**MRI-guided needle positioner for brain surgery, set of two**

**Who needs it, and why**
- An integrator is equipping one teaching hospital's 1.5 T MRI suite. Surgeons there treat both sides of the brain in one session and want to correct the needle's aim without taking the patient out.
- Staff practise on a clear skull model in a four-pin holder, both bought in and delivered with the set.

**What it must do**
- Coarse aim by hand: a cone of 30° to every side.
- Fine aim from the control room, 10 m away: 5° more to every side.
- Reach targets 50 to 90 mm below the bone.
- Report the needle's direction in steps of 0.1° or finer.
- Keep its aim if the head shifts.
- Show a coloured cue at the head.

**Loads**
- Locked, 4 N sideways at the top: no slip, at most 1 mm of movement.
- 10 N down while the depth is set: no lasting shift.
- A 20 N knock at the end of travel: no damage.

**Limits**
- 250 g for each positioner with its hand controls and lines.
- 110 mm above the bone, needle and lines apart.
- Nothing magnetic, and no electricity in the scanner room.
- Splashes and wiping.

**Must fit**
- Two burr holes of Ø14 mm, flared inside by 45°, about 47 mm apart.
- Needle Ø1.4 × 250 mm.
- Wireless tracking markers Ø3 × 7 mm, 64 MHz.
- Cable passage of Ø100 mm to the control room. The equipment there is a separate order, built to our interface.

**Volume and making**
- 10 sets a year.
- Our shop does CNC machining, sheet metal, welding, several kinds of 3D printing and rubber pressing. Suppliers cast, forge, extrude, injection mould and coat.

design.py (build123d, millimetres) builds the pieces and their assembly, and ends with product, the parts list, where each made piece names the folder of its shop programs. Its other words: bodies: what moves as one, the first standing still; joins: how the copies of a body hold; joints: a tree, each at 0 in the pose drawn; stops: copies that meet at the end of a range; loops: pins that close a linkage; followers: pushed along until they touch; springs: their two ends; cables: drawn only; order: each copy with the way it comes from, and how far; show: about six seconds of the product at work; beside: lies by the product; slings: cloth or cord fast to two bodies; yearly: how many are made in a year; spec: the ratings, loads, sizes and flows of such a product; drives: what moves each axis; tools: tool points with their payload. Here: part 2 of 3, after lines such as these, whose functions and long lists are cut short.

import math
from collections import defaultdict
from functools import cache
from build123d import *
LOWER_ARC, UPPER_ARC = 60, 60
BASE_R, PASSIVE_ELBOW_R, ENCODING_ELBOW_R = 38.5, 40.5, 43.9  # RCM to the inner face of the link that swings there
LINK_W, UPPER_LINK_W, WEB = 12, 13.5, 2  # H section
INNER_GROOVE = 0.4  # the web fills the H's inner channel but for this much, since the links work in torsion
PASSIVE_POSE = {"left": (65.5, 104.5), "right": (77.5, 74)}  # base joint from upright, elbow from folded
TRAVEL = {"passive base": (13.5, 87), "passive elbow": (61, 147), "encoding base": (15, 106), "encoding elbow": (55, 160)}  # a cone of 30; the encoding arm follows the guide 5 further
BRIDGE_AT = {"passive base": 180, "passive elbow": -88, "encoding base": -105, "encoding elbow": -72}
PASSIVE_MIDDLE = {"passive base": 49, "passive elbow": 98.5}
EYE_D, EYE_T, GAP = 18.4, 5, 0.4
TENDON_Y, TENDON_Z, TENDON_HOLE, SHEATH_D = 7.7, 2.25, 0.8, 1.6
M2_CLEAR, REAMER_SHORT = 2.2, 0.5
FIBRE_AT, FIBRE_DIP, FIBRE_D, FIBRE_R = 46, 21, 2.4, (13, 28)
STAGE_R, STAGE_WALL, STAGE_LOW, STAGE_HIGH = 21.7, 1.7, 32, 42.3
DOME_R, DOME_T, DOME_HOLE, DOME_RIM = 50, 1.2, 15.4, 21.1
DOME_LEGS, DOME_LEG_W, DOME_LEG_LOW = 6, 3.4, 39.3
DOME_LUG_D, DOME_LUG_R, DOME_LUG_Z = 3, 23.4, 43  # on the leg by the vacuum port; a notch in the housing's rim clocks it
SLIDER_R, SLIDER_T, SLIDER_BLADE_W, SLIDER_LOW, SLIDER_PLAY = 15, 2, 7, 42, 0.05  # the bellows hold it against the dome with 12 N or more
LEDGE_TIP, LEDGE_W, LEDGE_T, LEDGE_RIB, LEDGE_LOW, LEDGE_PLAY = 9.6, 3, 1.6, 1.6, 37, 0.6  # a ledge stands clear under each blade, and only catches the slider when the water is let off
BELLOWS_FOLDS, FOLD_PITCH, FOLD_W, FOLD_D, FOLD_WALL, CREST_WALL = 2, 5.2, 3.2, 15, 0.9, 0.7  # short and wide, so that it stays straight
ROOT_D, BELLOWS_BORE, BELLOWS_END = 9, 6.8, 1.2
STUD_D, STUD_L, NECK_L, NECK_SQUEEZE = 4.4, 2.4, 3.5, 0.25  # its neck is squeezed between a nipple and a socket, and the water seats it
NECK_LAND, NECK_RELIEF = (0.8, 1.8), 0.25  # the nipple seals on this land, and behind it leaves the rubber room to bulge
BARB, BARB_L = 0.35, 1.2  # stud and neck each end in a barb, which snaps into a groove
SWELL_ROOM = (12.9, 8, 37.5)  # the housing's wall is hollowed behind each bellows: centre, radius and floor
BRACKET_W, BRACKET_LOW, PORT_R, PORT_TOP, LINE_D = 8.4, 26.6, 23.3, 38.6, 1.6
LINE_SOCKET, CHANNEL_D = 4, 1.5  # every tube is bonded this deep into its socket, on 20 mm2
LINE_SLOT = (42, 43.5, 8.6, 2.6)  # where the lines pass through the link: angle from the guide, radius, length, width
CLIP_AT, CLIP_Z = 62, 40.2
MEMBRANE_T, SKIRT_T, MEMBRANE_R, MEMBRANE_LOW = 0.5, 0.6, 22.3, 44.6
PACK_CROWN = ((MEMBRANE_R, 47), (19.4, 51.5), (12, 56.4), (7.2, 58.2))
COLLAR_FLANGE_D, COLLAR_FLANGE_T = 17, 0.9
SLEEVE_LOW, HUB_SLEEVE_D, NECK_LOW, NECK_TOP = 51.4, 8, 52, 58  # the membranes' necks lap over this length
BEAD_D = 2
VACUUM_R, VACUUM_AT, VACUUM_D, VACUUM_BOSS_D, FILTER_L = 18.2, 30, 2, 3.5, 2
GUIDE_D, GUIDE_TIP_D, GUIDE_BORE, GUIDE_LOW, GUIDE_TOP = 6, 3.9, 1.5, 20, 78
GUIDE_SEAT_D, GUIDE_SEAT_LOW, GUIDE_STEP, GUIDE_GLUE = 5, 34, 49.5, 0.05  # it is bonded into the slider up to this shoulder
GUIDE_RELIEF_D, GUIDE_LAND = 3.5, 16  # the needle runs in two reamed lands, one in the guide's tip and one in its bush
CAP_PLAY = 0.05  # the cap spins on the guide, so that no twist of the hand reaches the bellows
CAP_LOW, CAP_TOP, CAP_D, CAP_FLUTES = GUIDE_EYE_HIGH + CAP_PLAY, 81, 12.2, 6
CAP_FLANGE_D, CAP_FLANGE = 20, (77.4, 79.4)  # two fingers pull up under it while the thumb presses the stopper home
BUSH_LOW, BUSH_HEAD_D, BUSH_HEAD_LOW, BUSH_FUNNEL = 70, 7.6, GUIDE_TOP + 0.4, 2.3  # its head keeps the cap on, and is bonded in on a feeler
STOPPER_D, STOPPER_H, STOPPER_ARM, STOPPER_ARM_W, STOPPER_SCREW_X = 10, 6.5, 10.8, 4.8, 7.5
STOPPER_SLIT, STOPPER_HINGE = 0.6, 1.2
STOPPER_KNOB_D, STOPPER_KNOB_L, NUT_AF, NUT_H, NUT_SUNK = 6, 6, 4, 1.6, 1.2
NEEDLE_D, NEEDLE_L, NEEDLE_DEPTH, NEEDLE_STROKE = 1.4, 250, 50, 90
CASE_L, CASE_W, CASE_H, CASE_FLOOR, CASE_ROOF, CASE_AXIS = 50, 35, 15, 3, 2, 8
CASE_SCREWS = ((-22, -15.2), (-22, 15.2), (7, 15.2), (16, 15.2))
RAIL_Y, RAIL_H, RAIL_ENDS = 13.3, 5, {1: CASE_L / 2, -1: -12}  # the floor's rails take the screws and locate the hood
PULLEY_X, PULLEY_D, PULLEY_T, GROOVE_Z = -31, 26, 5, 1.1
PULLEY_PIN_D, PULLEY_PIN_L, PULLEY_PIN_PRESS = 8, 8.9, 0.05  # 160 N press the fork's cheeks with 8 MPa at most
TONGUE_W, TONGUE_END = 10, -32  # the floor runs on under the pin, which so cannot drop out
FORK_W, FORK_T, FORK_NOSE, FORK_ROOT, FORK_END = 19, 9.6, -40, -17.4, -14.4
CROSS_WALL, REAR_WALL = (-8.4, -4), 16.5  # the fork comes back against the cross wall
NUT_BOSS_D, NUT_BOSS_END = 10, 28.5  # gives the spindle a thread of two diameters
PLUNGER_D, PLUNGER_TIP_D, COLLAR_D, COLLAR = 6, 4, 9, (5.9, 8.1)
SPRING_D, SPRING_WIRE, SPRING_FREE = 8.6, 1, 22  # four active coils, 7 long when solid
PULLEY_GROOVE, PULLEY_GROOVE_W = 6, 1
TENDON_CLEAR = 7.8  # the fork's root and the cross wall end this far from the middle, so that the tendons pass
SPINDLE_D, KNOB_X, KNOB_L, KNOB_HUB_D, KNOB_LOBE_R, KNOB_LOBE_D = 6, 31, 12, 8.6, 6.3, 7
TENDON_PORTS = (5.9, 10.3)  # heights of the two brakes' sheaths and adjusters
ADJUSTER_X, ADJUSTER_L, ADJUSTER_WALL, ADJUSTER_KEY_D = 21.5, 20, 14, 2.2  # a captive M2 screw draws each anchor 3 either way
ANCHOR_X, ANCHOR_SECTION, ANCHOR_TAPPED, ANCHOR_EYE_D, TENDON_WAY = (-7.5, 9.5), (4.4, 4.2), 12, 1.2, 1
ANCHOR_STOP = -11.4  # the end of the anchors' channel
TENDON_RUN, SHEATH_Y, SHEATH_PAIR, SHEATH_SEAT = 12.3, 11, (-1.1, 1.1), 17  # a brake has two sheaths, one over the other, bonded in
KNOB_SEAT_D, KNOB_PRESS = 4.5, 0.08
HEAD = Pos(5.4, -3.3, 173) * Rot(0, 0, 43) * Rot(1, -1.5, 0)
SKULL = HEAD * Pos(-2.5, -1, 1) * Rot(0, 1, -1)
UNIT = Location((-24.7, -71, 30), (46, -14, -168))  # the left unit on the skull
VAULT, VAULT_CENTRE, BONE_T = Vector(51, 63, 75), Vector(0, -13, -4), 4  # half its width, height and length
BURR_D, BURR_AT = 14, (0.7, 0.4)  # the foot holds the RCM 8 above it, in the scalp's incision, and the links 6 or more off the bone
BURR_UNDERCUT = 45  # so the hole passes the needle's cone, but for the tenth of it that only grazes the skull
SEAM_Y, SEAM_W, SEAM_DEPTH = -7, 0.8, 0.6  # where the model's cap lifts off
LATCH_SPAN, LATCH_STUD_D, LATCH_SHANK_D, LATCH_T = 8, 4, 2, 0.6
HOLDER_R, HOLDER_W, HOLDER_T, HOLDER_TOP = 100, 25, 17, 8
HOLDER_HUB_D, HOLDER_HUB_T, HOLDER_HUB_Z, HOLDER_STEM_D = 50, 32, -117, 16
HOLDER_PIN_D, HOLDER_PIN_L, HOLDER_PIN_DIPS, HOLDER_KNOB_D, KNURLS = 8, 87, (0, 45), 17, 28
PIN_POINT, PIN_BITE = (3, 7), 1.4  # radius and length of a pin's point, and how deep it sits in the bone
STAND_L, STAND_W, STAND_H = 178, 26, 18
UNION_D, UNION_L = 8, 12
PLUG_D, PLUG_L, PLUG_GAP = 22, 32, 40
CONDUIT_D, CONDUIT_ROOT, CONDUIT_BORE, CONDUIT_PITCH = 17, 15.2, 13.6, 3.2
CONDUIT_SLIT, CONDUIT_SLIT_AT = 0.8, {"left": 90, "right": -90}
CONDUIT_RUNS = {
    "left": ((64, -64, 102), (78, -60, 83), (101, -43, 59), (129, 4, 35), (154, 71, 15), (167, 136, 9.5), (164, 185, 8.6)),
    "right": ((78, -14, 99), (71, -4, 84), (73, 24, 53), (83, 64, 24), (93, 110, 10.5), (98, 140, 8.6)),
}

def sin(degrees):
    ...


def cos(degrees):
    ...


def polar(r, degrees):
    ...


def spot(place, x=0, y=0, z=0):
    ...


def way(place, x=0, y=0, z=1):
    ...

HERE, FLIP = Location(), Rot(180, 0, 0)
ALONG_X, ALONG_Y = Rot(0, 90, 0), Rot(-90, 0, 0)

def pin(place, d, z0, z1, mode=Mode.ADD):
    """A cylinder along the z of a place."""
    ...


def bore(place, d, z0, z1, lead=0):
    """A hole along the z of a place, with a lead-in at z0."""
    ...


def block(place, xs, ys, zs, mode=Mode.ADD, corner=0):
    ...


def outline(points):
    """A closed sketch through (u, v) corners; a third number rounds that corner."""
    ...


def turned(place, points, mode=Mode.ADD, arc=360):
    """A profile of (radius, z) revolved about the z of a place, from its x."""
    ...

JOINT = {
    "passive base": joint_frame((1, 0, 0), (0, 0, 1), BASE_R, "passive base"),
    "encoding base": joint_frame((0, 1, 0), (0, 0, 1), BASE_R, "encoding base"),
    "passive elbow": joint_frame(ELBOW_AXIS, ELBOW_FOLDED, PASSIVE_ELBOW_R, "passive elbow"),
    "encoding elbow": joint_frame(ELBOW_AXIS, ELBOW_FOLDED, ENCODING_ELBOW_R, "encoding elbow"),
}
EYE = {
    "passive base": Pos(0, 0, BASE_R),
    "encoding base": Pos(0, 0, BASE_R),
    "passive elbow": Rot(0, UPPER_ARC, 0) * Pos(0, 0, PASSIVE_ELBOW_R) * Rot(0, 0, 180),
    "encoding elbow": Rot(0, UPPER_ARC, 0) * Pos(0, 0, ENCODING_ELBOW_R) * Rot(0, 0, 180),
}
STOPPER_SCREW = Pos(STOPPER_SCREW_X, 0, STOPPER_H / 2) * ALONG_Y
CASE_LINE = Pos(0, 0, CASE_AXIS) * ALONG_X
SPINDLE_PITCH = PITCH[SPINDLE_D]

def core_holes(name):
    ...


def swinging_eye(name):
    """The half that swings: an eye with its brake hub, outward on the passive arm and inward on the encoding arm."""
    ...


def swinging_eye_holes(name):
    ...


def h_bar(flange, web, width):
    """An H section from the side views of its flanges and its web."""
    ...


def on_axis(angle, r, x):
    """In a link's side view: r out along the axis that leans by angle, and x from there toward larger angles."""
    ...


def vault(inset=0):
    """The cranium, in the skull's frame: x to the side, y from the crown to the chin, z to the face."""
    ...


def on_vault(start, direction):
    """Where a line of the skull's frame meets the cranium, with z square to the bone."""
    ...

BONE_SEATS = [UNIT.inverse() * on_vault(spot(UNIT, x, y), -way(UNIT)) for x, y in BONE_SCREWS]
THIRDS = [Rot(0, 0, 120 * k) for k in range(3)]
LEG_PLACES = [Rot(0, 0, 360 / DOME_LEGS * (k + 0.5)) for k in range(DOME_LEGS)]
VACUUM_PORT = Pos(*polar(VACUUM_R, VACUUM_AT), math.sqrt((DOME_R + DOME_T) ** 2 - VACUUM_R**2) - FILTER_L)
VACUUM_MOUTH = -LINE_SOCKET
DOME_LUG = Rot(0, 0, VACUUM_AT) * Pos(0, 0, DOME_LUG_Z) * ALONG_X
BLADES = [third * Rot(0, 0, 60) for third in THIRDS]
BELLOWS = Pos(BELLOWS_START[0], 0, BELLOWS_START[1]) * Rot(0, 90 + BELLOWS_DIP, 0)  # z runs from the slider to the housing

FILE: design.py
BELLOWS_L = BELLOWS_END + BELLOWS_FOLDS * FOLD_PITCH
BELLOWS_SEAT = BELLOWS * Pos(0, 0, BELLOWS_L)
LINE_PORT = Pos(PORT_R, 0, PORT_TOP)
CLIPS = [Rot(0, 0, side * CLIP_AT) * Pos(PORT_R - 0.4, 0, CLIP_Z) * ALONG_Y for side in (-1, 1)]


def barbed(r, root, tip):
    """The side of a stud or neck, or of its socket, as (radius, z) from its root to its tip."""
    sense = math.copysign(1, tip - root)
    catch = tip - sense * BARB_L
    return [(r, root), (r, catch), (r + BARB, catch), (r + BARB, catch + sense * BARB_L / 3), (r, tip)]


def bellows_bracket():
    wall, boss = STAGE_R - STAGE_WALL, ROOT_D / 2 + BARB + 1
    with BuildPart() as bracket:
        extrude(Plane.XZ * outline([(16, 31), (14.6, BRACKET_LOW + 0.6), (19.9, BRACKET_LOW, 2), (PORT_R + 1.9, 33.8, 3), (PORT_R + 1.9, PORT_TOP, 0.6), (wall + 0.9, PORT_TOP), (wall + 0.9, 35), (18, 35)]), BRACKET_W / 2 - 1.2, both=True)
        turned(BELLOWS_SEAT, [(0, 0), (boss, 0), (boss, NECK_L + 0.8, 1), (boss - 2.8, NECK_L + 2.4), (0, NECK_L + 2.4)])
    return bracket.part


def neck_seat(third):
    """A ring-shaped slot between a nipple and a grooved socket."""
    land, relief, socket = BELLOWS_BORE / 2 + NECK_SQUEEZE, BELLOWS_BORE / 2 - NECK_RELIEF, ROOT_D / 2 + 0.03
    nipple = [(relief, NECK_L), (relief, NECK_L - BARB_L), (land, NECK_LAND[1]), (land, NECK_LAND[0]), (land - 0.5, 0)]
    turned(third * BELLOWS_SEAT, [*nipple, (socket + 0.3, 0), *barbed(socket, 0.3, NECK_L)], Mode.SUBTRACT)


def water_way(third):
    """From the socket of a line to the nipple of its bellows."""
    seat, port = third * BELLOWS_SEAT, third * LINE_PORT
    start, end = spot(seat, z=NECK_L + 0.9), spot(port, z=-LINE_SOCKET - CHANNEL_D / 2)
    bore(port, LINE_D + 0.1, STAGE_HIGH + 1 - PORT_TOP, -LINE_SOCKET)
    bore(port, CHANNEL_D - 0.05, 0, -LINE_SOCKET - CHANNEL_D / 2)
    with Locations(start, end):
        Sphere(CHANNEL_D / 2 + 0.1, mode=Mode.SUBTRACT)
    bore(Plane(start, z_dir=end - start).location, CHANNEL_D, 0, (end - start).length)
    turned(seat, [(0, 0), (1.6, 0), (0.8, NECK_L - 1), (0.8, NECK_L + 0.9), (0, NECK_L + 0.9)], Mode.SUBTRACT)


def keeper_ledge():
    top, wall = DOME_R - SLIDER_PLAY - SLIDER_T - LEDGE_PLAY, STAGE_R - STAGE_WALL
    with BuildPart() as ledge:
        with BuildSketch():
            with Locations(((LEDGE_TIP + STAGE_R) / 2 + 1, 0)):
                SlotOverall(STAGE_R - LEDGE_TIP + 2, LEDGE_W)
        extrude(amount=DOME_R)
        revolve(shell(top - LEDGE_T, top, 0, wall + 0.6), Axis.Z, mode=Mode.INTERSECT)
        under = [(x, math.sqrt((top - LEDGE_T / 2) ** 2 - x**2)) for x in (LEDGE_TIP + 2, 16, wall + 0.4)]
        extrude(Plane.XZ * outline([*under, (wall + 0.4, LEDGE_LOW), (wall - 1, LEDGE_LOW), (16, under[1][1] - 3)]), LEDGE_RIB / 2, both=True)
    return ledge.part


def make_upper_passive_link():
    """One piece with the housing of the fine stage."""

    def eye(level, x):
        return on_axis(UPPER_ARC, PASSIVE_ELBOW_R + level, -x)

    wall = STAGE_R - STAGE_WALL
    flange = outline([eye(0.05, 4), eye(0.05, 13) + (14,), (wall + 0.6, STAGE_LOW + 2.2), (wall + 0.6, STAGE_HIGH - 0.6), eye(EYE_T - 0.05, 17) + (18,), eye(EYE_T - 0.05, 4)])
    web = outline([eye(INNER_GROOVE, 4), eye(INNER_GROOVE, 13.3) + (14,), (wall + 0.6, STAGE_LOW + 2.3 + INNER_GROOVE), (wall + 0.6, 39.6), eye(3.5, 16) + (17,), eye(3.5, 4)])
    with BuildPart() as link:
        h_bar(flange, web, UPPER_LINK_W)
        turned(HERE, [(wall, STAGE_LOW), (STAGE_R, STAGE_LOW, 1.2), (STAGE_R, STAGE_HIGH, 0.4), (wall, STAGE_HIGH)])
        for third in THIRDS:
            bore(third * Pos(SWELL_ROOM[0], 0), 2 * SWELL_ROOM[1], SWELL_ROOM[2], STAGE_HIGH)
        add([third * bellows_bracket() for third in THIRDS])
        add([blade * keeper_ledge() for blade in BLADES])
        for third in THIRDS[1:]:
            for y in (-BRACKET_W / 2 - 1, BRACKET_W / 2 + 1):
                extrude(third * Pos(0, y, 0) * (Plane.XZ * outline([(wall - 0.1, 28.6), (23.6, 33, 3), (23.6, 36, 6), (STAGE_R - 1.2, 41.5), (wall - 0.1, 41.5)])), 0.6, both=True)
        for clip in CLIPS:
            pin(clip, LINE_D + 2.2, -2.5, 2.5)
        swinging_eye("passive elbow")
        swinging_eye_holes("passive elbow")
        for third in THIRDS:
            neck_seat(third)
            water_way(third)
        for clip in CLIPS:
            bore(clip, LINE_D + 0.3, -3, 3)
        lean, r, length, width = LINE_SLOT
        block(Rot(0, lean, 0), (-width / 2, width / 2), (-length / 2, length / 2), (r - 3.5, r + 3.5), Mode.SUBTRACT, 1.2)
        for leg in LEG_PLACES:
            block(leg, (wall - 1, wall + 0.75), (-DOME_LEG_W / 2 - 0.1, DOME_LEG_W / 2 + 0.1), (DOME_LEG_LOW, STAGE_HIGH + 1), Mode.SUBTRACT)
        bore(DOME_LUG, DOME_LUG_D + 0.3, wall, DOME_LUG_R + 0.3)
    return link.part


def shell(r0, r1, x0, x1):
    """The section of a spherical shell about the RCM, between two distances from the axis."""
    with BuildSketch(mode=Mode.PRIVATE) as section:
        Circle(r1)
        Circle(r0, mode=Mode.SUBTRACT)
        with Locations((x0, 0)):
            Rectangle(x1 - x0, 2 * r1, align=Align.MIN, mode=Mode.INTERSECT)
    return Plane.XZ * section.sketch


def make_dome():
    """Its underside is a sphere about the RCM, greased with PTFE. The rim of its opening ends the fine travel."""
    wall = STAGE_R - STAGE_WALL
    with BuildPart() as dome:
        pin(VACUUM_PORT, VACUUM_BOSS_D, VACUUM_MOUTH, FILTER_L)
        Sphere(DOME_R + DOME_T / 2, mode=Mode.INTERSECT)  # the vacuum socket's boss runs up into the shell all round
        revolve(shell(DOME_R, DOME_R + DOME_T, DOME_HOLE / 2, DOME_RIM), Axis.Z)
        turned(HERE, [(wall, MEMBRANE_LOW), (DOME_RIM, MEMBRANE_LOW), (DOME_RIM, MEMBRANE_LOW + 1.6), (wall, MEMBRANE_LOW + 1.6)])
        for leg in LEG_PLACES:
            block(leg, (wall - 0.9, wall + 0.65), (-DOME_LEG_W / 2, DOME_LEG_W / 2), (DOME_LEG_LOW, MEMBRANE_LOW + 1.9))
            block(leg, (wall, DOME_RIM - 0.1), (-DOME_LEG_W / 2, DOME_LEG_W / 2), (STAGE_HIGH, MEMBRANE_LOW + 0.4))
        turned(DOME_LUG, [(0, wall), (DOME_LUG_D / 2, wall), (DOME_LUG_D / 2, DOME_LUG_R, 1), (0, DOME_LUG_R)])
        bore(VACUUM_PORT, VACUUM_D + 0.05, DOME_LEG_LOW - VACUUM_PORT.position.Z, FILTER_L + 1)
    return dome.part


def make_slider():
    """Three blades that slide on the dome, and between them a cup for each bellows."""
    top = DOME_R - SLIDER_PLAY
    with BuildPart() as slider:
        with BuildSketch():
            with PolarLocations(SLIDER_R / 2, 3, 60):
                SlotOverall(SLIDER_R, SLIDER_BLADE_W)
        extrude(amount=DOME_R)
        revolve(shell(top - SLIDER_T, top, 0, SLIDER_R + 1), Axis.Z, mode=Mode.INTERSECT)
        turned(HERE, [(0, SLIDER_LOW), (4.1, SLIDER_LOW), (4.6, top - 1), (0, top - 1)])
        for third in THIRDS:
            turned(third * BELLOWS, [(0, 0), (ROOT_D / 2, 0), (ROOT_D / 2, -1), (STUD_D / 2 + BARB + 0.7, -STUD_L - 1), (0, -STUD_L - 1)])
        for third in THIRDS:
            bore(third * BELLOWS, ROOT_D + 1, 0, BELLOWS_END)
            turned(third * BELLOWS, [(0, 0), (STUD_D / 2 + 0.3, 0), *barbed(STUD_D / 2, -0.3, -STUD_L), (0, -STUD_L)], Mode.SUBTRACT)
        bore(HERE, GUIDE_D + 0.4, DOME_R, GUIDE_STEP)
        bore(HERE, GUIDE_SEAT_D, GUIDE_STEP, GUIDE_SEAT_LOW, 0.2)
    return slider.part


def bellows_wall(root, crest, inset):
    """One side of a bellows' folds, as (radius, z) from the slider's end."""
    gap, points = FOLD_PITCH - FOLD_W, []
    hollow, ridge = gap / 2 + inset - 0.05, FOLD_W / 2 - inset - 0.05
    for k in range(BELLOWS_FOLDS):
        front = BELLOWS_END + k * FOLD_PITCH + gap / 2 + inset
        back = front + FOLD_W - 2 * inset
        points += [(root, front, hollow), (crest, front, ridge), (crest, back, ridge), (root, back, hollow)]
    return points


def bellows_core(play=0):
    r = BELLOWS_BORE / 2 - play
    return [(0, BELLOWS_END + play), (r, BELLOWS_END + play), *bellows_wall(r, FOLD_D / 2 - CREST_WALL - play, FOLD_WALL + play), (r, BELLOWS_L + NECK_L)]


def make_bellows():
    """The fine travel shortens or stretches it by 3. At full tilt the one that pushes stays straight to 4.2 bar, or to 3.3 if it is moulded 5 Shore too soft."""
    outside = [*barbed(STUD_D / 2, 0, -STUD_L)[::-1], (ROOT_D / 2, 0), *bellows_wall(ROOT_D / 2, FOLD_D / 2, 0), *barbed(ROOT_D / 2, BELLOWS_L, BELLOWS_L + NECK_L)[1:]]
    with BuildPart() as bellows:
        turned(HERE, [(0, -STUD_L), *outside, *bellows_core()[::-1]])
    return bellows.part


NECK_BORE, PACK_TOP, PACK_R = HUB_SLEEVE_D + 0.05, PACK_CROWN[-1][1], DOME_R + DOME_T + MEMBRANE_T
OUTER_NECK_BORE = NECK_BORE + 2 * MEMBRANE_T + 0.05
OUTER_NECK_D = OUTER_NECK_BORE + 2 * MEMBRANE_T


def pack_crown(inset):
    """The outer membrane's crown, less an inset."""
    points = [(x - inset * cos(lean), z - inset * sin(lean)) for (x, z), lean in zip(PACK_CROWN, (0, 45, 66, 90))]
    return Edge.make_spline([Vector(point) for point in points], [Vector(0, 1), Vector(-cos(14), sin(14))])


def pack_section(inset, low):
    with BuildSketch(mode=Mode.PRIVATE) as section:
        with BuildLine():
            crown = pack_crown(inset)
            add(crown)
            Polyline(crown @ 1, (OUTER_NECK_BORE / 2, (crown @ 1).Y), (OUTER_NECK_BORE / 2, low), ((crown @ 0).X, low), crown @ 0)
        make_face()
    return Plane.XZ * section.sketch


@cache
def make_outer_membrane():
    """Upside down in its mould it is a ring-shaped bowl for the beads. The inner membrane is its lid, bonded at skirt and neck."""
    with BuildPart() as membrane:
        revolve(pack_section(0, MEMBRANE_LOW), Axis.Z)
        revolve(pack_section(MEMBRANE_R - DOME_RIM - SKIRT_T - 0.02, MEMBRANE_LOW - 1), Axis.Z, mode=Mode.SUBTRACT)
        pin(HERE, OUTER_NECK_D, NECK_LOW, PACK_TOP)
        bore(HERE, OUTER_NECK_BORE, NECK_LOW, PACK_TOP)
    return membrane.part


def make_inner_membrane():
    """Bonded to the dome from BOND_R outward and round the port; inside that it stretches as the guide moves."""
    top, skirt = DOME_R + DOME_T, DOME_RIM + SKIRT_T
    with BuildPart() as membrane:
        revolve(shell(top, PACK_R, NECK_BORE / 2, DOME_RIM), Axis.Z)
        turned(HERE, [(DOME_RIM, MEMBRANE_LOW), (skirt, MEMBRANE_LOW), (skirt, PACK_CROWN[0][1] - 0.2), (DOME_RIM, math.sqrt(PACK_R**2 - DOME_RIM**2))])
        turned(HERE, [(NECK_BORE / 2, top + 0.1), (NECK_BORE / 2 + MEMBRANE_T, top + 0.1), (NECK_BORE / 2 + MEMBRANE_T, NECK_TOP), (NECK_BORE / 2, NECK_TOP)])
        bore(VACUUM_PORT, VACUUM_D + 0.05, 0, FILTER_L + 2)
    return membrane.part


def make_pack_collar():
    """It is bonded into the bag's neck. The guide turns in its reamed bore, and the hardened beads hold its sleeve."""
    r, flange, top = HUB_SLEEVE_D / 2, COLLAR_FLANGE_D / 2, PACK_TOP + COLLAR_FLANGE_T
    with BuildPart() as collar:
        turned(HERE, [(0, SLEEVE_LOW), (r - 0.3, SLEEVE_LOW), (r, SLEEVE_LOW + 0.3), (r, PACK_TOP), (flange, PACK_TOP), (flange, top, 0.5), (0, top)])
        bore(HERE, GUIDE_D, top, SLEEVE_LOW, 0.3)
    return collar.part


def make_bead_fill():
    # The bag is filled to seven eighths, so that the beads flow until it is evacuated. They are drawn in rings, a little looser than they settle
    skin, pitch = pack_crown(SKIRT_T), BEAD_D + 0.02
    roof = [skin @ (k / 60) for k in range(61)] + [Vector(x / 2, PACK_TOP - SKIRT_T) for x in range(10, 15)]
    with BuildPart(mode=Mode.PRIVATE) as bead:
        Sphere(BEAD_D / 2)
    places = []
    for layer in range(3):
        r = PACK_R + pitch / 2 + layer * pitch * sin(62)
        for ring in range(8):
            lean = math.degrees((OUTER_NECK_D / 2 + pitch * (ring + 0.52 + layer % 2 / 2)) / (PACK_R + pitch / 2))
            centre = Vector(r * sin(lean), r * cos(lean))
            nearest = min(roof, key=lambda point: (point - centre).length)
            if (nearest - centre).length > pitch / 2 and nearest.Y > centre.Y:
                count = int(180 / math.degrees(math.asin(pitch / 2 / centre.X)))
                places += [Rot(0, 0, 360 * k / count) * Pos(centre.X, 0, centre.Y) for k in range(count)]
    return Compound([place * bead.part.solid() for place in places])


def make_vacuum_port():
    """A porous plug that holds the beads back, flush in the bag. The vacuum line is bonded into the same socket, under it."""
    with BuildPart() as port:
        pin(HERE, VACUUM_D, 0, FILTER_L + 0.1)
    return port.part


# ---------------------------------------------------------------- guide and instrument
GUIDE_PLAY = 0.03
SEAT_R, SHANK_R, BUSH_R = (GUIDE_SEAT_D - GUIDE_GLUE) / 2, (GUIDE_D - GUIDE_PLAY) / 2, (GUIDE_RELIEF_D - GUIDE_GLUE) / 2
GUIDE_STEM = [(GUIDE_TIP_D / 2 - 0.3, GUIDE_LOW), (GUIDE_TIP_D / 2, GUIDE_LOW + 0.3), (GUIDE_TIP_D / 2, GUIDE_SEAT_LOW - 1), (SEAT_R, GUIDE_SEAT_LOW), (SEAT_R, GUIDE_STEP)]
GUIDE_SHANK = [(SHANK_R, GUIDE_STEP), (SHANK_R, GUIDE_TOP - 0.3), (SHANK_R - 0.3, GUIDE_TOP)]
BUSH_PROFILE = [(BUSH_R - 0.3, BUSH_LOW), (BUSH_R, BUSH_LOW + 0.3), (BUSH_R, BUSH_HEAD_LOW), (BUSH_HEAD_D / 2, BUSH_HEAD_LOW), (BUSH_HEAD_D / 2, CAP_TOP)]


def make_needle_guide():
    """Its bore passes a 1.4 mm instrument; the relief ends in the drill's point, which leads the needle into the land. It swivels in the encoding arm's eye."""
    land_top, r = GUIDE_LOW + GUIDE_LAND, GUIDE_RELIEF_D / 2
    with BuildPart() as guide:
        turned(HERE, [(0, GUIDE_LOW), *GUIDE_STEM, *GUIDE_SHANK, (0, GUIDE_TOP)])
        turned(HERE, [(0, land_top), (r, land_top + r * cos(59) / sin(59)), (r, GUIDE_TOP), (0, GUIDE_TOP)], Mode.SUBTRACT)
        bore(HERE, GUIDE_BORE, GUIDE_LOW, GUIDE_TOP)
    return guide.part


def make_guide_bush():
    """The depth stopper comes down on its head."""
    with BuildPart() as bush:
        turned(HERE, [(0, BUSH_LOW), *BUSH_PROFILE, (BUSH_FUNNEL * sin(30) / cos(30), CAP_TOP), (0, CAP_TOP - BUSH_FUNNEL)])
        bore(HERE, GUIDE_BORE, BUSH_LOW, CAP_TOP)
    return bush.part


def make_guide_cap():
    top = CAP_TOP - 0.2
    with BuildPart() as cap:
        turned(HERE, [(0, CAP_LOW), (4, CAP_LOW), (CAP_D / 2 - 0.3, CAP_LOW + 4.5, 5), (CAP_D / 2, top, 1), (0, top)])
        for k in range(CAP_FLUTES):
            bore(Pos(*polar(CAP_D / 2 + 0.5, 360 * k / CAP_FLUTES)), 3.2, CAP_LOW, top)
        turned(HERE, [(0, CAP_FLANGE[0]), (CAP_FLANGE_D / 2, CAP_FLANGE[0], 0.6), (CAP_FLANGE_D / 2, CAP_FLANGE[1], 0.6), (0, CAP_FLANGE[1])])
        bore(HERE, GUIDE_D + CAP_PLAY, CAP_LOW, top, 0.2)
        bore(HERE, BUSH_HEAD_D + 0.5, top, BUSH_HEAD_LOW - CAP_PLAY)
    return cap.part


def make_depth_stopper():
    """A slit clamp: 20 N in its screw hold the needle with 21 N."""
    half, hinge = STOPPER_ARM_W / 2, Pos(STOPPER_HINGE + 0.7 - STOPPER_D / 2, 0)
    with BuildPart() as stopper:
        turned(HERE, [(0, 0), (STOPPER_D / 2, 0, 0.6), (STOPPER_D / 2, STOPPER_H, 0.6), (0, STOPPER_H)])
        block(HERE, (0, STOPPER_ARM), (-half, half), (0, STOPPER_H), corner=0.8)
        block(HERE, (hinge.position.X, STOPPER_ARM + 1), (-STOPPER_SLIT / 2, STOPPER_SLIT / 2), (0, STOPPER_H), Mode.SUBTRACT)
        bore(hinge, 1.4, 0, STOPPER_H)
        bore(HERE, NEEDLE_D, 0, STOPPER_H)
        bore(STOPPER_SCREW, M2_CLEAR, -half, half)
        extrude(STOPPER_SCREW * Pos(0, 0, -half) * hexagon(NUT_AF + 0.1), NUT_SUNK, mode=Mode.SUBTRACT)
    return stopper.part


def hexagon(across):
    with BuildSketch(mode=Mode.PRIVATE) as plan:
        RegularPolygon(across / 2, 6, major_radius=False)
    return plan.sketch


STOPPER_SCREW_L = 6

def make_stopper_screw():
    with BuildPart() as screw:
        turned(HERE, [(0, -STOPPER_SCREW_L), (1, -STOPPER_SCREW_L), (1, 0), (STOPPER_KNOB_D / 2, 0, 0.8), (STOPPER_KNOB_D / 2, STOPPER_KNOB_L, 0.5), (0, STOPPER_KNOB_L)])
    return screw.part


def make_stopper_nut():
    with BuildPart() as nut:
        extrude(hexagon(NUT_AF), NUT_H)
        bore(HERE, 2, 0, NUT_H)
    return nut.part


def make_needle():
    with BuildPart() as needle:
        turned(HERE, [(0, 0), (NEEDLE_D / 2, 2), (NEEDLE_D / 2, NEEDLE_L), (0, NEEDLE_L)])
    return needle.part


def make_light_ferrule():
    with BuildPart() as ferrule:
        turned(HERE, [(0, FIBRE_R[0]), (FIBRE_D / 2, FIBRE_R[0], 0.6), (FIBRE_D / 2, FIBRE_R[1]), (0, FIBRE_R[1])])
    return ferrule.part


# ---------------------------------------------------------------- brake unit; only the case, its floor and the fork lie in the case's frame
NOTCH_Z = CASE_H - 2.2
SHEATH_SEATS = [Pos(0, SHEATH_Y, z + offset) * ALONG_X for z in TENDON_PORTS for offset in SHEATH_PAIR]


def make_brake_case():
    """A hood, open below and at the pulley's end."""
    ends, sides, roof = (-CASE_L / 2, CASE_L / 2), (-CASE_W / 2, CASE_W / 2), CASE_H - CASE_ROOF
    with BuildPart() as case:
        block(HERE, ends, sides, (CASE_FLOOR, CASE_H), corner=1.2)
        fillet(case.faces().sort_by(Axis.Z)[-1].edges(), 0.8)
        turned(CASE_LINE, [(0, ends[1] - 1), (NUT_BOSS_D / 2, ends[1] - 1), (NUT_BOSS_D / 2, NUT_BOSS_END, 0.6), (0, NUT_BOSS_END)])
        block(HERE, (ends[0] - 1, CROSS_WALL[0]), (-PULLEY_D / 2 - 0.3, PULLEY_D / 2 + 0.3), (CASE_FLOOR + 1.6, roof - 1.6), Mode.SUBTRACT)
        block(HERE, (ends[0] - 1, CROSS_WALL[0]), (-PULLEY_D / 2 - 0.3, PULLEY_D / 2 + 0.3), (0, CASE_AXIS), Mode.SUBTRACT)
        block(HERE, (ends[0] - 1, CROSS_WALL[0]), (-FORK_W / 2 - 0.2, FORK_W / 2 + 0.2), (0, roof), Mode.SUBTRACT)
        block(HERE, (CROSS_WALL[1], REAR_WALL), (-COLLAR_D / 2 - 0.4, COLLAR_D / 2 + 0.4), (0, roof), Mode.SUBTRACT)
        bore(CASE_LINE, PLUNGER_D + 0.3, *CROSS_WALL)
        block(HERE, CROSS_WALL, (-PLUNGER_D / 2 - 0.15, PLUNGER_D / 2 + 0.15), (0, CASE_AXIS), Mode.SUBTRACT)
        core_holes("brake case")
        block(HERE, (CROSS_WALL[0] - 1, ADJUSTER_WALL), (TENDON_CLEAR, SHEATH_Y + 1), (0, roof), Mode.SUBTRACT)
        block(HERE, (ANCHOR_STOP, CROSS_WALL[1]), (-TENDON_RUN, -TENDON_CLEAR), (0, TENDON_PORTS[1] + ANCHOR_SECTION[1] / 2 + 0.2), Mode.SUBTRACT)
        for seat in SHEATH_SEATS:
            bore(seat, SHEATH_D + 0.1, ends[1], SHEATH_SEAT)
            bore(seat, TENDON_WAY, SHEATH_SEAT, ADJUSTER_WALL)
        for xs, size in (((ANCHOR_STOP, ADJUSTER_WALL), ANCHOR_SECTION), ((ADJUSTER_WALL, ADJUSTER_X), (2, 2)), ((ADJUSTER_X, ADJUSTER_X + 2.2), (3.8, 3.8))):  # anchors, shanks, heads
            block(Pos(0, -TENDON_RUN), xs, (-size[0] / 2 - 0.2, size[0] / 2 + 0.2), (0, TENDON_PORTS[1] + size[1] / 2 + 0.2), Mode.SUBTRACT)
        for z in TENDON_PORTS:
            bore(Pos(0, -TENDON_RUN, z) * ALONG_X, ADJUSTER_KEY_D, ends[1], ADJUSTER_X)
        for x, y in CASE_SCREWS:
            bore(Pos(x, y), M2_CLEAR, 0, CASE_H)
            bore(Pos(x, y), 4.3, NOTCH_Z, CASE_H)
            block(Pos(x, y), (-2.15, 2.15), (0, math.copysign(4, y)), (NOTCH_Z, CASE_H), Mode.SUBTRACT)
        for side, end in RAIL_ENDS.items():
            block(HERE, (ends[0] - 1, end + 0.2), (side * (RAIL_Y - 0.2), side * CASE_W), (0, RAIL_H), Mode.SUBTRACT)
    return case.part


def make_brake_case_floor():
    with BuildPart() as floor:
        block(HERE, (-CASE_L / 2, CASE_L / 2), (-CASE_W / 2, CASE_W / 2), (0, RAIL_H), corner=1.2)
        fillet(floor.faces().sort_by(Axis.Z)[0].edges(), 0.8)
        block(HERE, (TONGUE_END, 0), (-TONGUE_W / 2, TONGUE_W / 2), (0, CASE_FLOOR), corner=3)
        block(HERE, (-CASE_L, CASE_L), (-RAIL_Y, RAIL_Y), (CASE_FLOOR, RAIL_H), Mode.SUBTRACT)
        block(HERE, (RAIL_ENDS[-1], CASE_L), (-CASE_W, 0), (CASE_FLOOR, RAIL_H), Mode.SUBTRACT)
        block(Pos(0, -TENDON_RUN), (ANCHOR_STOP + 1, ADJUSTER_WALL - 0.3), (-1, 1), (CASE_FLOOR, TENDON_PORTS[0] - ANCHOR_SECTION[1] / 2 - 0.2))  # the anchors slide on this rib
        core_holes("brake case floor")
    return floor.part


PULLEY_SEAT = Pos(PULLEY_X, 0, CASE_AXIS - FORK_T / 2)


def make_pulley_fork():
    low, slot = PULLEY_SEAT.position.Z, (CASE_AXIS - PULLEY_T / 2 - 0.2, CASE_AXIS + PULLEY_T / 2 + 0.2)
    with BuildPart() as fork:
        extrude(Pos(0, 0, low) * outline([(FORK_END, -FORK_W / 2, 1), (FORK_END, FORK_W / 2, 1), (FORK_NOSE, FORK_W / 2, 7), (FORK_NOSE, -FORK_W / 2, 7)]), FORK_T, dir=(0, 0, 1))
        fillet(fork.edges().filter_by(Plane.XY), 0.6)
        block(HERE, (FORK_NOSE - 1, FORK_ROOT), (-FORK_W, FORK_W), slot, Mode.SUBTRACT)
        for side in (-1, 1):
            block(HERE, (FORK_ROOT, FORK_END), (side * TENDON_CLEAR, side * FORK_W), slot, Mode.SUBTRACT)
        bore(PULLEY_SEAT, PULLEY_PIN_D, 0, PULLEY_PIN_L, 0.2)
        bore(CASE_LINE, PLUNGER_TIP_D + 0.2, FORK_END, FORK_ROOT, 0.3)
    return fork.part


def make_pulley():
    """Two grooves, one for each brake of an arm."""
    r, half = PULLEY_D / 2, PULLEY_T / 2
    grooves = [(r - depth, z + side * PULLEY_GROOVE_W / 2) for z in (-GROOVE_Z, GROOVE_Z) for depth, side in ((0, -1), (PULLEY_GROOVE, -1), (PULLEY_GROOVE, 1), (0, 1))]
    with BuildPart() as pulley:
        turned(HERE, [(PULLEY_PIN_D / 2 + 0.15, -half), (r, -half), *grooves, (r, half), (PULLEY_PIN_D / 2 + 0.15, half)])
    return pulley.part


PIN_R = (PULLEY_PIN_D + PULLEY_PIN_PRESS) / 2
PULLEY_PIN_PROFILE = [(PIN_R, 0), (PIN_R, PULLEY_PIN_L - 0.2), (PIN_R - 0.2, PULLEY_PIN_L)]


def make_pulley_pin():
    with BuildPart() as axle:
        turned(HERE, [(0, 0), *PULLEY_PIN_PROFILE, (0, PULLEY_PIN_L)])
    return axle.part


PLUNGER_PROFILE = [(PLUNGER_TIP_D / 2 - 0.3, FORK_ROOT + 0.2), (PLUNGER_TIP_D / 2, FORK_ROOT + 0.5), (PLUNGER_TIP_D / 2, FORK_END), (PLUNGER_D / 2, FORK_END), (PLUNGER_D / 2, COLLAR[0]), (COLLAR_D / 2, COLLAR[0]), (COLLAR_D / 2, COLLAR[1])]
SPINDLE_END = KNOB_X + 8
SPINDLE_RELIEF = NUT_BOSS_END - 1.5 * SPINDLE_PITCH
SPINDLE_SHANK = [(2.3, COLLAR[1]), (SPINDLE_D / 2, COLLAR[1] + 0.7), (SPINDLE_D / 2, SPINDLE_RELIEF), (2.3, SPINDLE_RELIEF), (2.3, NUT_BOSS_END), (KNOB_HUB_D / 2, NUT_BOSS_END)]
SPINDLE_SPIGOT = [(KNOB_HUB_D / 2, KNOB_X), ((KNOB_SEAT_D + KNOB_PRESS) / 2, KNOB_X), ((KNOB_SEAT_D + KNOB_PRESS) / 2, SPINDLE_END - 0.4), (KNOB_SEAT_D / 2 - 0.4, SPINDLE_END)]


def make_plunger():
    with BuildPart() as plunger:
        turned(HERE, [(0, PLUNGER_PROFILE[0][1]), *PLUNGER_PROFILE, (0, COLLAR[1])])
    return plunger.part


def make_return_spring():
    with BuildPart() as spring:
        pin(HERE, SPRING_D, 0, COLLAR[0] - CROSS_WALL[1])
        bore(HERE, SPRING_D - 2 * SPRING_WIRE, 0, COLLAR[0] - CROSS_WALL[1])
    return spring.part


def make_brake_spindle():
    """Its knurled spigot is pressed into the knob. The thread locks itself, and the collar seats on the case, so that no hand can overload the rings."""
    with BuildPart() as spindle:
        turned(HERE, [(0, COLLAR[1]), *SPINDLE_SHANK, *SPINDLE_SPIGOT, (0, SPINDLE_END)])
    return spindle.part


def make_brake_knob():
    back = KNOB_X + KNOB_L
    with BuildPart() as knob:
        with BuildSketch(Plane.XY.offset(back - KNOB_LOBE_D)) as star:
            Circle(KNOB_LOBE_R - 0.4)
            with PolarLocations(KNOB_LOBE_R, 4, 45):
                Circle(KNOB_LOBE_D / 2)
            fillet(star.vertices().filter_by(lambda v: math.hypot(v.X, v.Y) < KNOB_LOBE_R), 2)
        extrude(amount=KNOB_LOBE_D)
        fillet(knob.edges().filter_by(Plane.XY), 2.2)
        pin(HERE, KNOB_HUB_D, KNOB_X, back - 3)
        bore(HERE, KNOB_SEAT_D, KNOB_X, SPINDLE_END + 1, 0.3)
    return knob.part


ANCHOR_EYE = Pos(ANCHOR_X[0] + 1.8, 0, 0)


def make_tendon_anchor():
    """One line makes both tendons of a brake. It runs through this eye, so that the two pull alike."""
    wide, high = (size / 2 for size in ANCHOR_SECTION)
    with BuildPart() as anchor:
        block(HERE, ANCHOR_X, (-wide, wide), (-high, high), corner=0.8)
        block(HERE, (ANCHOR_X[0], ANCHOR_EYE.position.X + 2), (-wide, wide), (high - 1, high), Mode.SUBTRACT)
        block(HERE, (ANCHOR_X[0], ANCHOR_EYE.position.X + 2), (-wide, wide), (-high, 1 - high), Mode.SUBTRACT)
        bore(ANCHOR_EYE, ANCHOR_EYE_D, high - 1, -high)
        core_holes("tendon anchor")
    return anchor.part


# ---------------------------------------------------------------- screws
def cap_screw(d, length):
    """ISO 4762."""
    head, key = {2: (3.8, 1.5), 3: (5.5, 2.5)}[d]
    with BuildPart() as screw:
        turned(HERE, [(0, -length), (0.38 * d, -length), (d / 2, 0.12 * d - length), (d / 2, 0), (head / 2, 0), (head / 2, 0.9 * d), (head / 2 - 0.1 * d, d), (0, d)])
        with BuildSketch(Plane.XY.offset(d)):
            RegularPolygon(key / 2, 6, major_radius=False)
        extrude(amount=-0.55 * d, mode=Mode.SUBTRACT)
    return screw.part


SET_SCREW_L, BONE_SCREW_L = 6, 6


def set_screw(d, length):
    """ISO 4026."""
    tip, key = {2: (1, 0.9), 3: (2, 1.5)}[d]
    with BuildPart() as screw:
        turned(HERE, [(0, -length), (tip / 2, -length), (d / 2, (d - tip) / 2 - length), (d / 2, 0), (0, 0)])
        extrude(hexagon(key), -1.2, mode=Mode.SUBTRACT)
    return screw.part


def make_bone_screw():
    with BuildPart() as screw:
        turned(HERE, [(0, -BONE_SCREW_L), (1, 1 - BONE_SCREW_L), (1, 0), (2, 0), (2, 1.4, 0.9), (0, 1.4)])
        for turn in (0, 90):
            block(Rot(0, 0, turn), (-1.2, 1.2), (-0.25, 0.25), (0.6, 2), Mode.SUBTRACT)
    return screw.part


# ---------------------------------------------------------------- conduits and fittings
@cache
def conduit_run(side):
    return Edge.make_spline([Vector(point) for point in CONDUIT_RUNS[side]])


def along_conduit(side, share):
    """A place on a conduit's centre line, with z along the line and x level."""
    ahead = conduit_run(side) % share
    return Plane(conduit_run(side) @ share, ahead.cross(Vector(0, 0, 1)), ahead).location


def conduit(side):
    """Slit along its length, so that the lines are laid in from the side."""
    ribs = 2 * round(conduit_run(side).length / CONDUIT_PITCH)
    sections = []
    for size in (CONDUIT_D, CONDUIT_ROOT):
        with BuildSketch() as section:
            Circle(size / 2)
            Circle(CONDUIT_BORE / 2, mode=Mode.SUBTRACT)
            Rectangle(size, CONDUIT_SLIT, rotation=CONDUIT_SLIT_AT[side], align=(Align.MIN, Align.CENTER), mode=Mode.SUBTRACT)
        sections.append(section.sketch)
    with BuildPart() as hose:
        loft([along_conduit(side, k / ribs) * sections[k % 2] for k in range(ribs + 1)], ruled=True, clean=False)
    return hose.part


def make_left_conduit():
    return conduit("left")


def make_right_conduit():
    return conduit("right")


def make_line_union():
    with BuildPart() as union:
        turned(HERE, [(LINE_D / 2, -UNION_L / 2), (UNION_D / 2, -UNION_L / 2, 1.8), (UNION_D / 2, UNION_L / 2, 1.8), (LINE_D / 2, UNION_L / 2)])
    return union.part


def make_line_plug():
    # Takes a unit's four tubes and three fibres to the control room; the key on its nose clocks it
    with BuildPart() as plug:
        turned(HERE, [(0, 0), (PLUG_D / 2 - 3, 0), (PLUG_D / 2, 6), (PLUG_D / 2, PLUG_L - 8), (PLUG_D / 2 - 3, PLUG_L - 8), (PLUG_D / 2 - 3, PLUG_L, 0.8), (0, PLUG_L)])
        block(HERE, (0, PLUG_D / 2 - 1.8), (-1, 1), (PLUG_L - 9, PLUG_L - 1))
    return plug.part


# ---------------------------------------------------------------- demonstration equipment, in the skull's and the holder's frames
FACE_ROWS = ((-8, 40, 20, 66), (10, 50, 2, 65), (34, 47, 4, 57), (50, 32, 6, 52), (66, 26, 7, 49), (80, 26, 6, 43), (95, 24, 5, 36), (105, 13, 10, 28))  # y, half width, z from, z to
BITE = Pos(0, 70, 24) * Rot(-20, 0, 0)
TOOTH_ARCH, TEETH = 23, 12
FURROWS, FURROW_PITCH = 11, 11.3


def mirror_place(place):
    """The place of a right-hand piece, from the place that its left-hand twin would have."""
    flip = lambda v: Vector(-v.X, v.Y, v.Z)
    return Plane(flip(place.position), flip(way(place, 1, 0, 0)), flip(way(place))).location


def make_skull_teeth():
    with BuildPart() as teeth:
        with BuildSketch(Plane.XZ):
            for k in range(TEETH):
                turn = 180 * k / (TEETH - 1)
                with Locations(polar(TOOTH_ARCH, turn)):
                    Circle(4)
        extrude(amount=8, both=True)
        turned(ALONG_Y, [(24.5, 0), (31, -2), (31, 2)], Mode.SUBTRACT)
    return teeth.part


BROW = on_vault(Vector(0, SEAM_Y, 100), Vector(0, 0, -1))
LATCH, LATCH_STUDS = Plane(BROW.position, (1, 0, 0), way(BROW)).location, [Pos(0, side * LATCH_SPAN / 2) for side in (-1, 1)]


def make_skull_latch():
    """A flat hook on two studs holds the model's cap."""
    with BuildPart() as latch:
        with BuildSketch():
            SlotCenterToCenter(LATCH_SPAN, LATCH_STUD_D + 0.6, rotation=90)
        extrude(amount=LATCH_T)
        for stud in LATCH_STUDS:
            turned(stud, [(0, 0.5 - BONE_T), (LATCH_SHANK_D / 2, 0.5 - BONE_T), (LATCH_SHANK_D / 2, LATCH_T), (LATCH_STUD_D / 2, LATCH_T), (LATCH_STUD_D / 2, 2.4, 0.8), (0, 2.4)])
    return latch.part


def make_skull_vault():
    with BuildPart(mode=Mode.PRIVATE) as seam:
        block(HERE, (-100, 100), (SEAM_Y - SEAM_W / 2, SEAM_Y + SEAM_W / 2), (-100, 100))
        add(vault(SEAM_DEPTH), mode=Mode.SUBTRACT)
    deep = BONE_T + 2.5
    burr_hole = [(0, 3), (BURR_D / 2, 3), (BURR_D / 2, 0), (BURR_D / 2 + deep * sin(BURR_UNDERCUT) / cos(BURR_UNDERCUT), -deep), (0, -deep - 3)]
    with BuildPart() as skull:
        add(vault())
        add([vault(BONE_T), seam.part], mode=Mode.SUBTRACT)
        for hand in (lambda place: place, mirror_place):
            turned(hand(on_vault(spot(UNIT, *BURR_AT), -way(UNIT))), burr_hole, Mode.SUBTRACT)
            for seat in BONE_SEATS:
                bore(hand(UNIT * seat), 1.6, 2, -BONE_T - 2)
        for stud in LATCH_STUDS:
            bore(LATCH * stud, LATCH_SHANK_D, 1, -BONE_T - 1)
        for place in HOLDER_PINS:
            turned(SKULL.inverse() * HEAD * place * Pos(0, 0, holder_pin_tip(place)), [(0, 0), PIN_POINT, (0, PIN_POINT[1])], Mode.SUBTRACT)
    return skull.part


def make_skull_face():
    with BuildPart() as face:
        for y, half, low, high in FACE_ROWS:
            with BuildSketch(Plane.XZ.offset(-y)):
                with Locations((0, (low + high) / 2)):
                    RectangleRounded(2 * half, high - low, 0.85 * min(half, (high - low) / 2))
        loft(ruled=True)
        loft([Plane.XZ.offset(-y) * outline([(-half, 52), (half, 52), (0, top, 2)]) for y, half, top in ((8, 7, 69), (26, 9, 68))])  # nose
        for side in (-1, 1):
            jaw = Pos(side * 44, 12, 0) * Rot(0, 0, side * 16) * Plane.YZ.location
            extrude(jaw * outline([(-4, -7, 5), (48, -9, 10), (88, 9, 4), (84, 24, 4), (38, 14, 6), (16, 30, 3), (-4, 12, 4)]), 3.5, both=True)
            turned(Pos(side * 25, 22, 0), [(0, 43), (12, 46, 8), (16, 85), (0, 85)], Mode.SUBTRACT)  # eye socket
        extrude(Pos(0, 0, 46) * outline([(0, 24, 2), (10, 46, 4), (-10, 46, 4)]), 19, dir=(0, 0, 1), mode=Mode.SUBTRACT)
        turned(BITE * ALONG_Y * Rot(0, 0, 160), [(19, -8), (40, -8), (40, 8), (19, 8)], Mode.SUBTRACT, 220)  # room for the teeth
        add(vault(), mode=Mode.SUBTRACT)
    return face.part


def make_brain_model():
    """With its furrows, and a track for each needle."""
    with BuildSketch(Plane.XZ, mode=Mode.PRIVATE) as furrows:
        for k in range(-FURROWS // 2 + 1, FURROWS // 2 + 1):
            with BuildLine():
                Spline([(x, FURROW_PITCH * k + 3.6 * sin((17 + 2 * (k % 3)) * x + 110 * k)) for x in range(-56, 57, 7)])
            trace(line_width=1.2)
    with BuildPart() as brain:
        add(vault(BONE_T + 0.02))
        extrude(furrows.sketch, 100, dir=(0, -1, 0), mode=Mode.SUBTRACT)
        block(HERE, (-1, 1), (-100, 100), (-100, 100), Mode.SUBTRACT)
        add(vault(BONE_T + 3))
        for side in SIDES:
            bore(SKULL.inverse() * POSED[side]["guide"], 2, 0, -NEEDLE_DEPTH - 1)
    return brain.part


HOLDER_PINS = [Rot(0, side * (90 + dip), 0) for side in (-1, 1) for dip in HOLDER_PIN_DIPS]
HOLDER_HUB = Pos(0, 0, HOLDER_HUB_Z) * ALONG_Y
STAND_TOP, STEM_FOOT = STAND_H + 10, Pos(*tuple(spot(HEAD, z=-145))[:2])
STAND_LOCK = STEM_FOOT * Pos(0, -HOLDER_STEM_D / 2, STAND_H + 2) * Rot(90, 0, 0)


def holder_pin_tip(place):
    pin_line = SKULL.inverse() * HEAD * place
    return (on_vault(spot(pin_line, z=HOLDER_R), -way(pin_line)).position - pin_line.position).length - PIN_BITE


def holder_band():
    with BuildSketch(Plane.XZ.shift_origin((0, 0, HOLDER_TOP)), mode=Mode.PRIVATE) as band:
        Circle(HOLDER_R + HOLDER_W)
        Circle(HOLDER_R, mode=Mode.SUBTRACT)
        Rectangle(300, 150, align=(Align.CENTER, Align.MIN), mode=Mode.SUBTRACT)
    return band.sketch


def make_holder_arc():
    with BuildPart() as arc:
        extrude(holder_band(), HOLDER_T / 2, both=True)
        for place in HOLDER_PINS:
            bore(place, HOLDER_PIN_D, HOLDER_R - 12, HOLDER_R + HOLDER_W + 2)
    return arc.part


def make_holder_hub():
    """The arc lies in its slot, and its stem stands in the stand."""
    with BuildPart() as hub:
        pin(HOLDER_HUB, HOLDER_HUB_D, -HOLDER_HUB_T / 2, HOLDER_HUB_T / 2)
        chamfer(hub.edges().filter_by(GeomType.CIRCLE), 0.8)
        pin(HEAD.inverse() * STEM_FOOT, HOLDER_STEM_D, 8, STAND_TOP + 12)
        extrude(holder_band(), HOLDER_T / 2, both=True, mode=Mode.SUBTRACT)
        block(HERE, (-30, 30), (-HOLDER_T / 2, HOLDER_T / 2), (HOLDER_HUB_Z + 10, 0), Mode.SUBTRACT)
    return hub.part


def make_holder_stand():
    half = STAND_L / 2
    with BuildPart() as stand:
        extrude(Plane.XZ * outline([(-half, 0), (half, 0), (half, STAND_H, 1), (34, STAND_H, 3), (33, STAND_TOP, 2), (-33, STAND_TOP, 2), (-34, STAND_H, 3), (-half, STAND_H, 1)]), STAND_W / 2, both=True)
        bore(STEM_FOOT, HOLDER_STEM_D, STAND_TOP, 8)
        bore(STAND_LOCK, 5, -1, STAND_W)
    return stand.part


def knurled_knob(z):
    turned(HERE, [(0, z), (6, z), (6, z + 5), (HOLDER_KNOB_D / 2, z + 5), (HOLDER_KNOB_D / 2, z + 12, 0.8), (0, z + 12)])
    with BuildSketch(mode=Mode.PRIVATE) as knurl:
        with PolarLocations(HOLDER_KNOB_D / 2, KNURLS):
            Rectangle(0.9, 0.9, rotation=45)
    extrude(Pos(0, 0, z + 4) * knurl.sketch, 9, mode=Mode.SUBTRACT)


def make_holder_knob():
    with BuildPart() as knob:
        knurled_knob(HOLDER_PIN_L - 6)
        bore(HERE, 6, HOLDER_PIN_L - 6, HOLDER_PIN_L)
    return knob.part


def make_stand_screw():
    with BuildPart() as screw:
        pin(HERE, 5, 0, 8)
        knurled_knob(7)
    return screw.part


def make_holder_pin():
    """z runs from its point."""
    r = HOLDER_PIN_D / 2
    with BuildPart() as screw:
        turned(HERE, [(0, 0), PIN_POINT, (PIN_POINT[0], 18), (r, 19), (r, HOLDER_PIN_L - 6), (3, HOLDER_PIN_L - 6), (3, HOLDER_PIN_L), (0, HOLDER_PIN_L)])
    return screw.part


# ---------------------------------------------------------------- the pose of each unit
SIDES = ("left", "right")


def encoding_angles(guide):
    """The encoding arm's base and elbow angles that bring its eye onto the guide."""
    reach = math.degrees(math.acos(guide.Y))
    elbow = math.acos((cos(reach) - cos(LOWER_ARC) * cos(UPPER_ARC)) / (sin(LOWER_ARC) * sin(UPPER_ARC)))
    lead = math.acos((cos(UPPER_ARC) - cos(LOWER_ARC) * cos(reach)) / (sin(LOWER_ARC) * sin(reach)))
    return math.degrees(math.atan2(guide.X, guide.Z) + lead), math.degrees(elbow)


def folded_base_angle():
    """The passive base angle at which, with the passive elbow at mid travel, the encoding elbow folds onto its stop."""
    span = lambda elbow: 2 * math.degrees(math.asin(sin(LOWER_ARC) * sin(elbow / 2)))
    passive, encoding = span(PASSIVE_MIDDLE["passive elbow"]), span(TRAVEL["encoding elbow"][0])
    lead = math.acos(sin(passive / 2) / cos(passive / 2) * cos(LOWER_ARC) / sin(LOWER_ARC))
    return math.degrees(lead - math.asin(cos(encoding) / sin(passive)))


def arm_places(arm, angles):
    """In the unit's frame: the joints and links of one arm at these angles."""
    places, carrier = {}, HERE
    for joint, link, angle in zip((arm + " base", arm + " elbow"), ("lower " + arm, "upper " + arm), angles):
        places[joint] = carrier * JOINT[joint]
        carrier = places[link] = places[joint] * Rot(0, 0, angle - BRIDGE_AT[joint]) * EYE[joint].inverse()
    return places


def posed(side):
    passive = arm_places("passive", PASSIVE_POSE[side])
    angles = encoding_angles(way(passive["upper passive"]))
    places = {"base": HERE, **passive, **arm_places("encoding", angles), "guide": passive["upper passive"]}
    return dict(zip(TRAVEL, (*PASSIVE_POSE[side], *angles))), places


def in_world(side, place):
    return SKULL * (UNIT * place if side == "left" else mirror_place(UNIT * place))


ANGLES = {side: posed(side)[0] for side in SIDES}
LOCAL = {side: posed(side)[1] for side in SIDES}
POSED = {side: {name: in_world(side, place) for name, place in LOCAL[side].items()} for side in SIDES}


# ---------------------------------------------------------------- copies, joints and order of assembly
PLACES, BODIES = defaultdict(list), {"frame": []}
JOINS, JOINTS, STOPS, LOOPS, FOLLOWERS, SLINGS, SPRINGS, DRIVES, TOOLS, FLOWS, CABLES, BESIDE, ORDER = ([] for _ in range(13))
ORANGE, BLACK, WHITE, PEEK = "#f08a24 plastic", "#2b2b30 plastic", "#efe9e0 plastic", "#c99a52 plastic"
COVERS = {  # the covers come in two colours
    "left": {"passive base": "Orange", "passive elbow": "Orange", "encoding base": "White", "encoding elbow": "Orange"},
    "right": {"passive base": "White", "passive elbow": "White", "encoding base": "Orange", "encoding elbow": "White"},
}


def xyz(v):
    return [round(c, 9) for c in v]


def put(piece, body, place):
    """Places the next copy of a piece on a body, and gives the copy's name."""
    PLACES[piece].append(place)
    BODIES.setdefault(body, []).append(f"{piece}-{len(PLACES[piece])}")
    return BODIES[body][-1]


def step(copies, direction=None, travel=30):
    entry = {"put": [copies] if isinstance(copies, str) else list(copies)}
    return entry | {"from": xyz(direction), "travel": travel} if direction else entry


def group(name, steps, direction, travel=30):
    return [{"group": name, "steps": steps}, step("@" + name, direction, travel)]


def aiming(side, joint):
    others = {f"{side} {name}": angle - ANGLES[side][name] for name, angle in PASSIVE_MIDDLE.items() if name != joint and joint in PASSIVE_MIDDLE}
    return {side + " insertion": NEEDLE_STROKE} | {f"{side} fine {axis}": 0 for axis in ("tilt", "lean")} | others
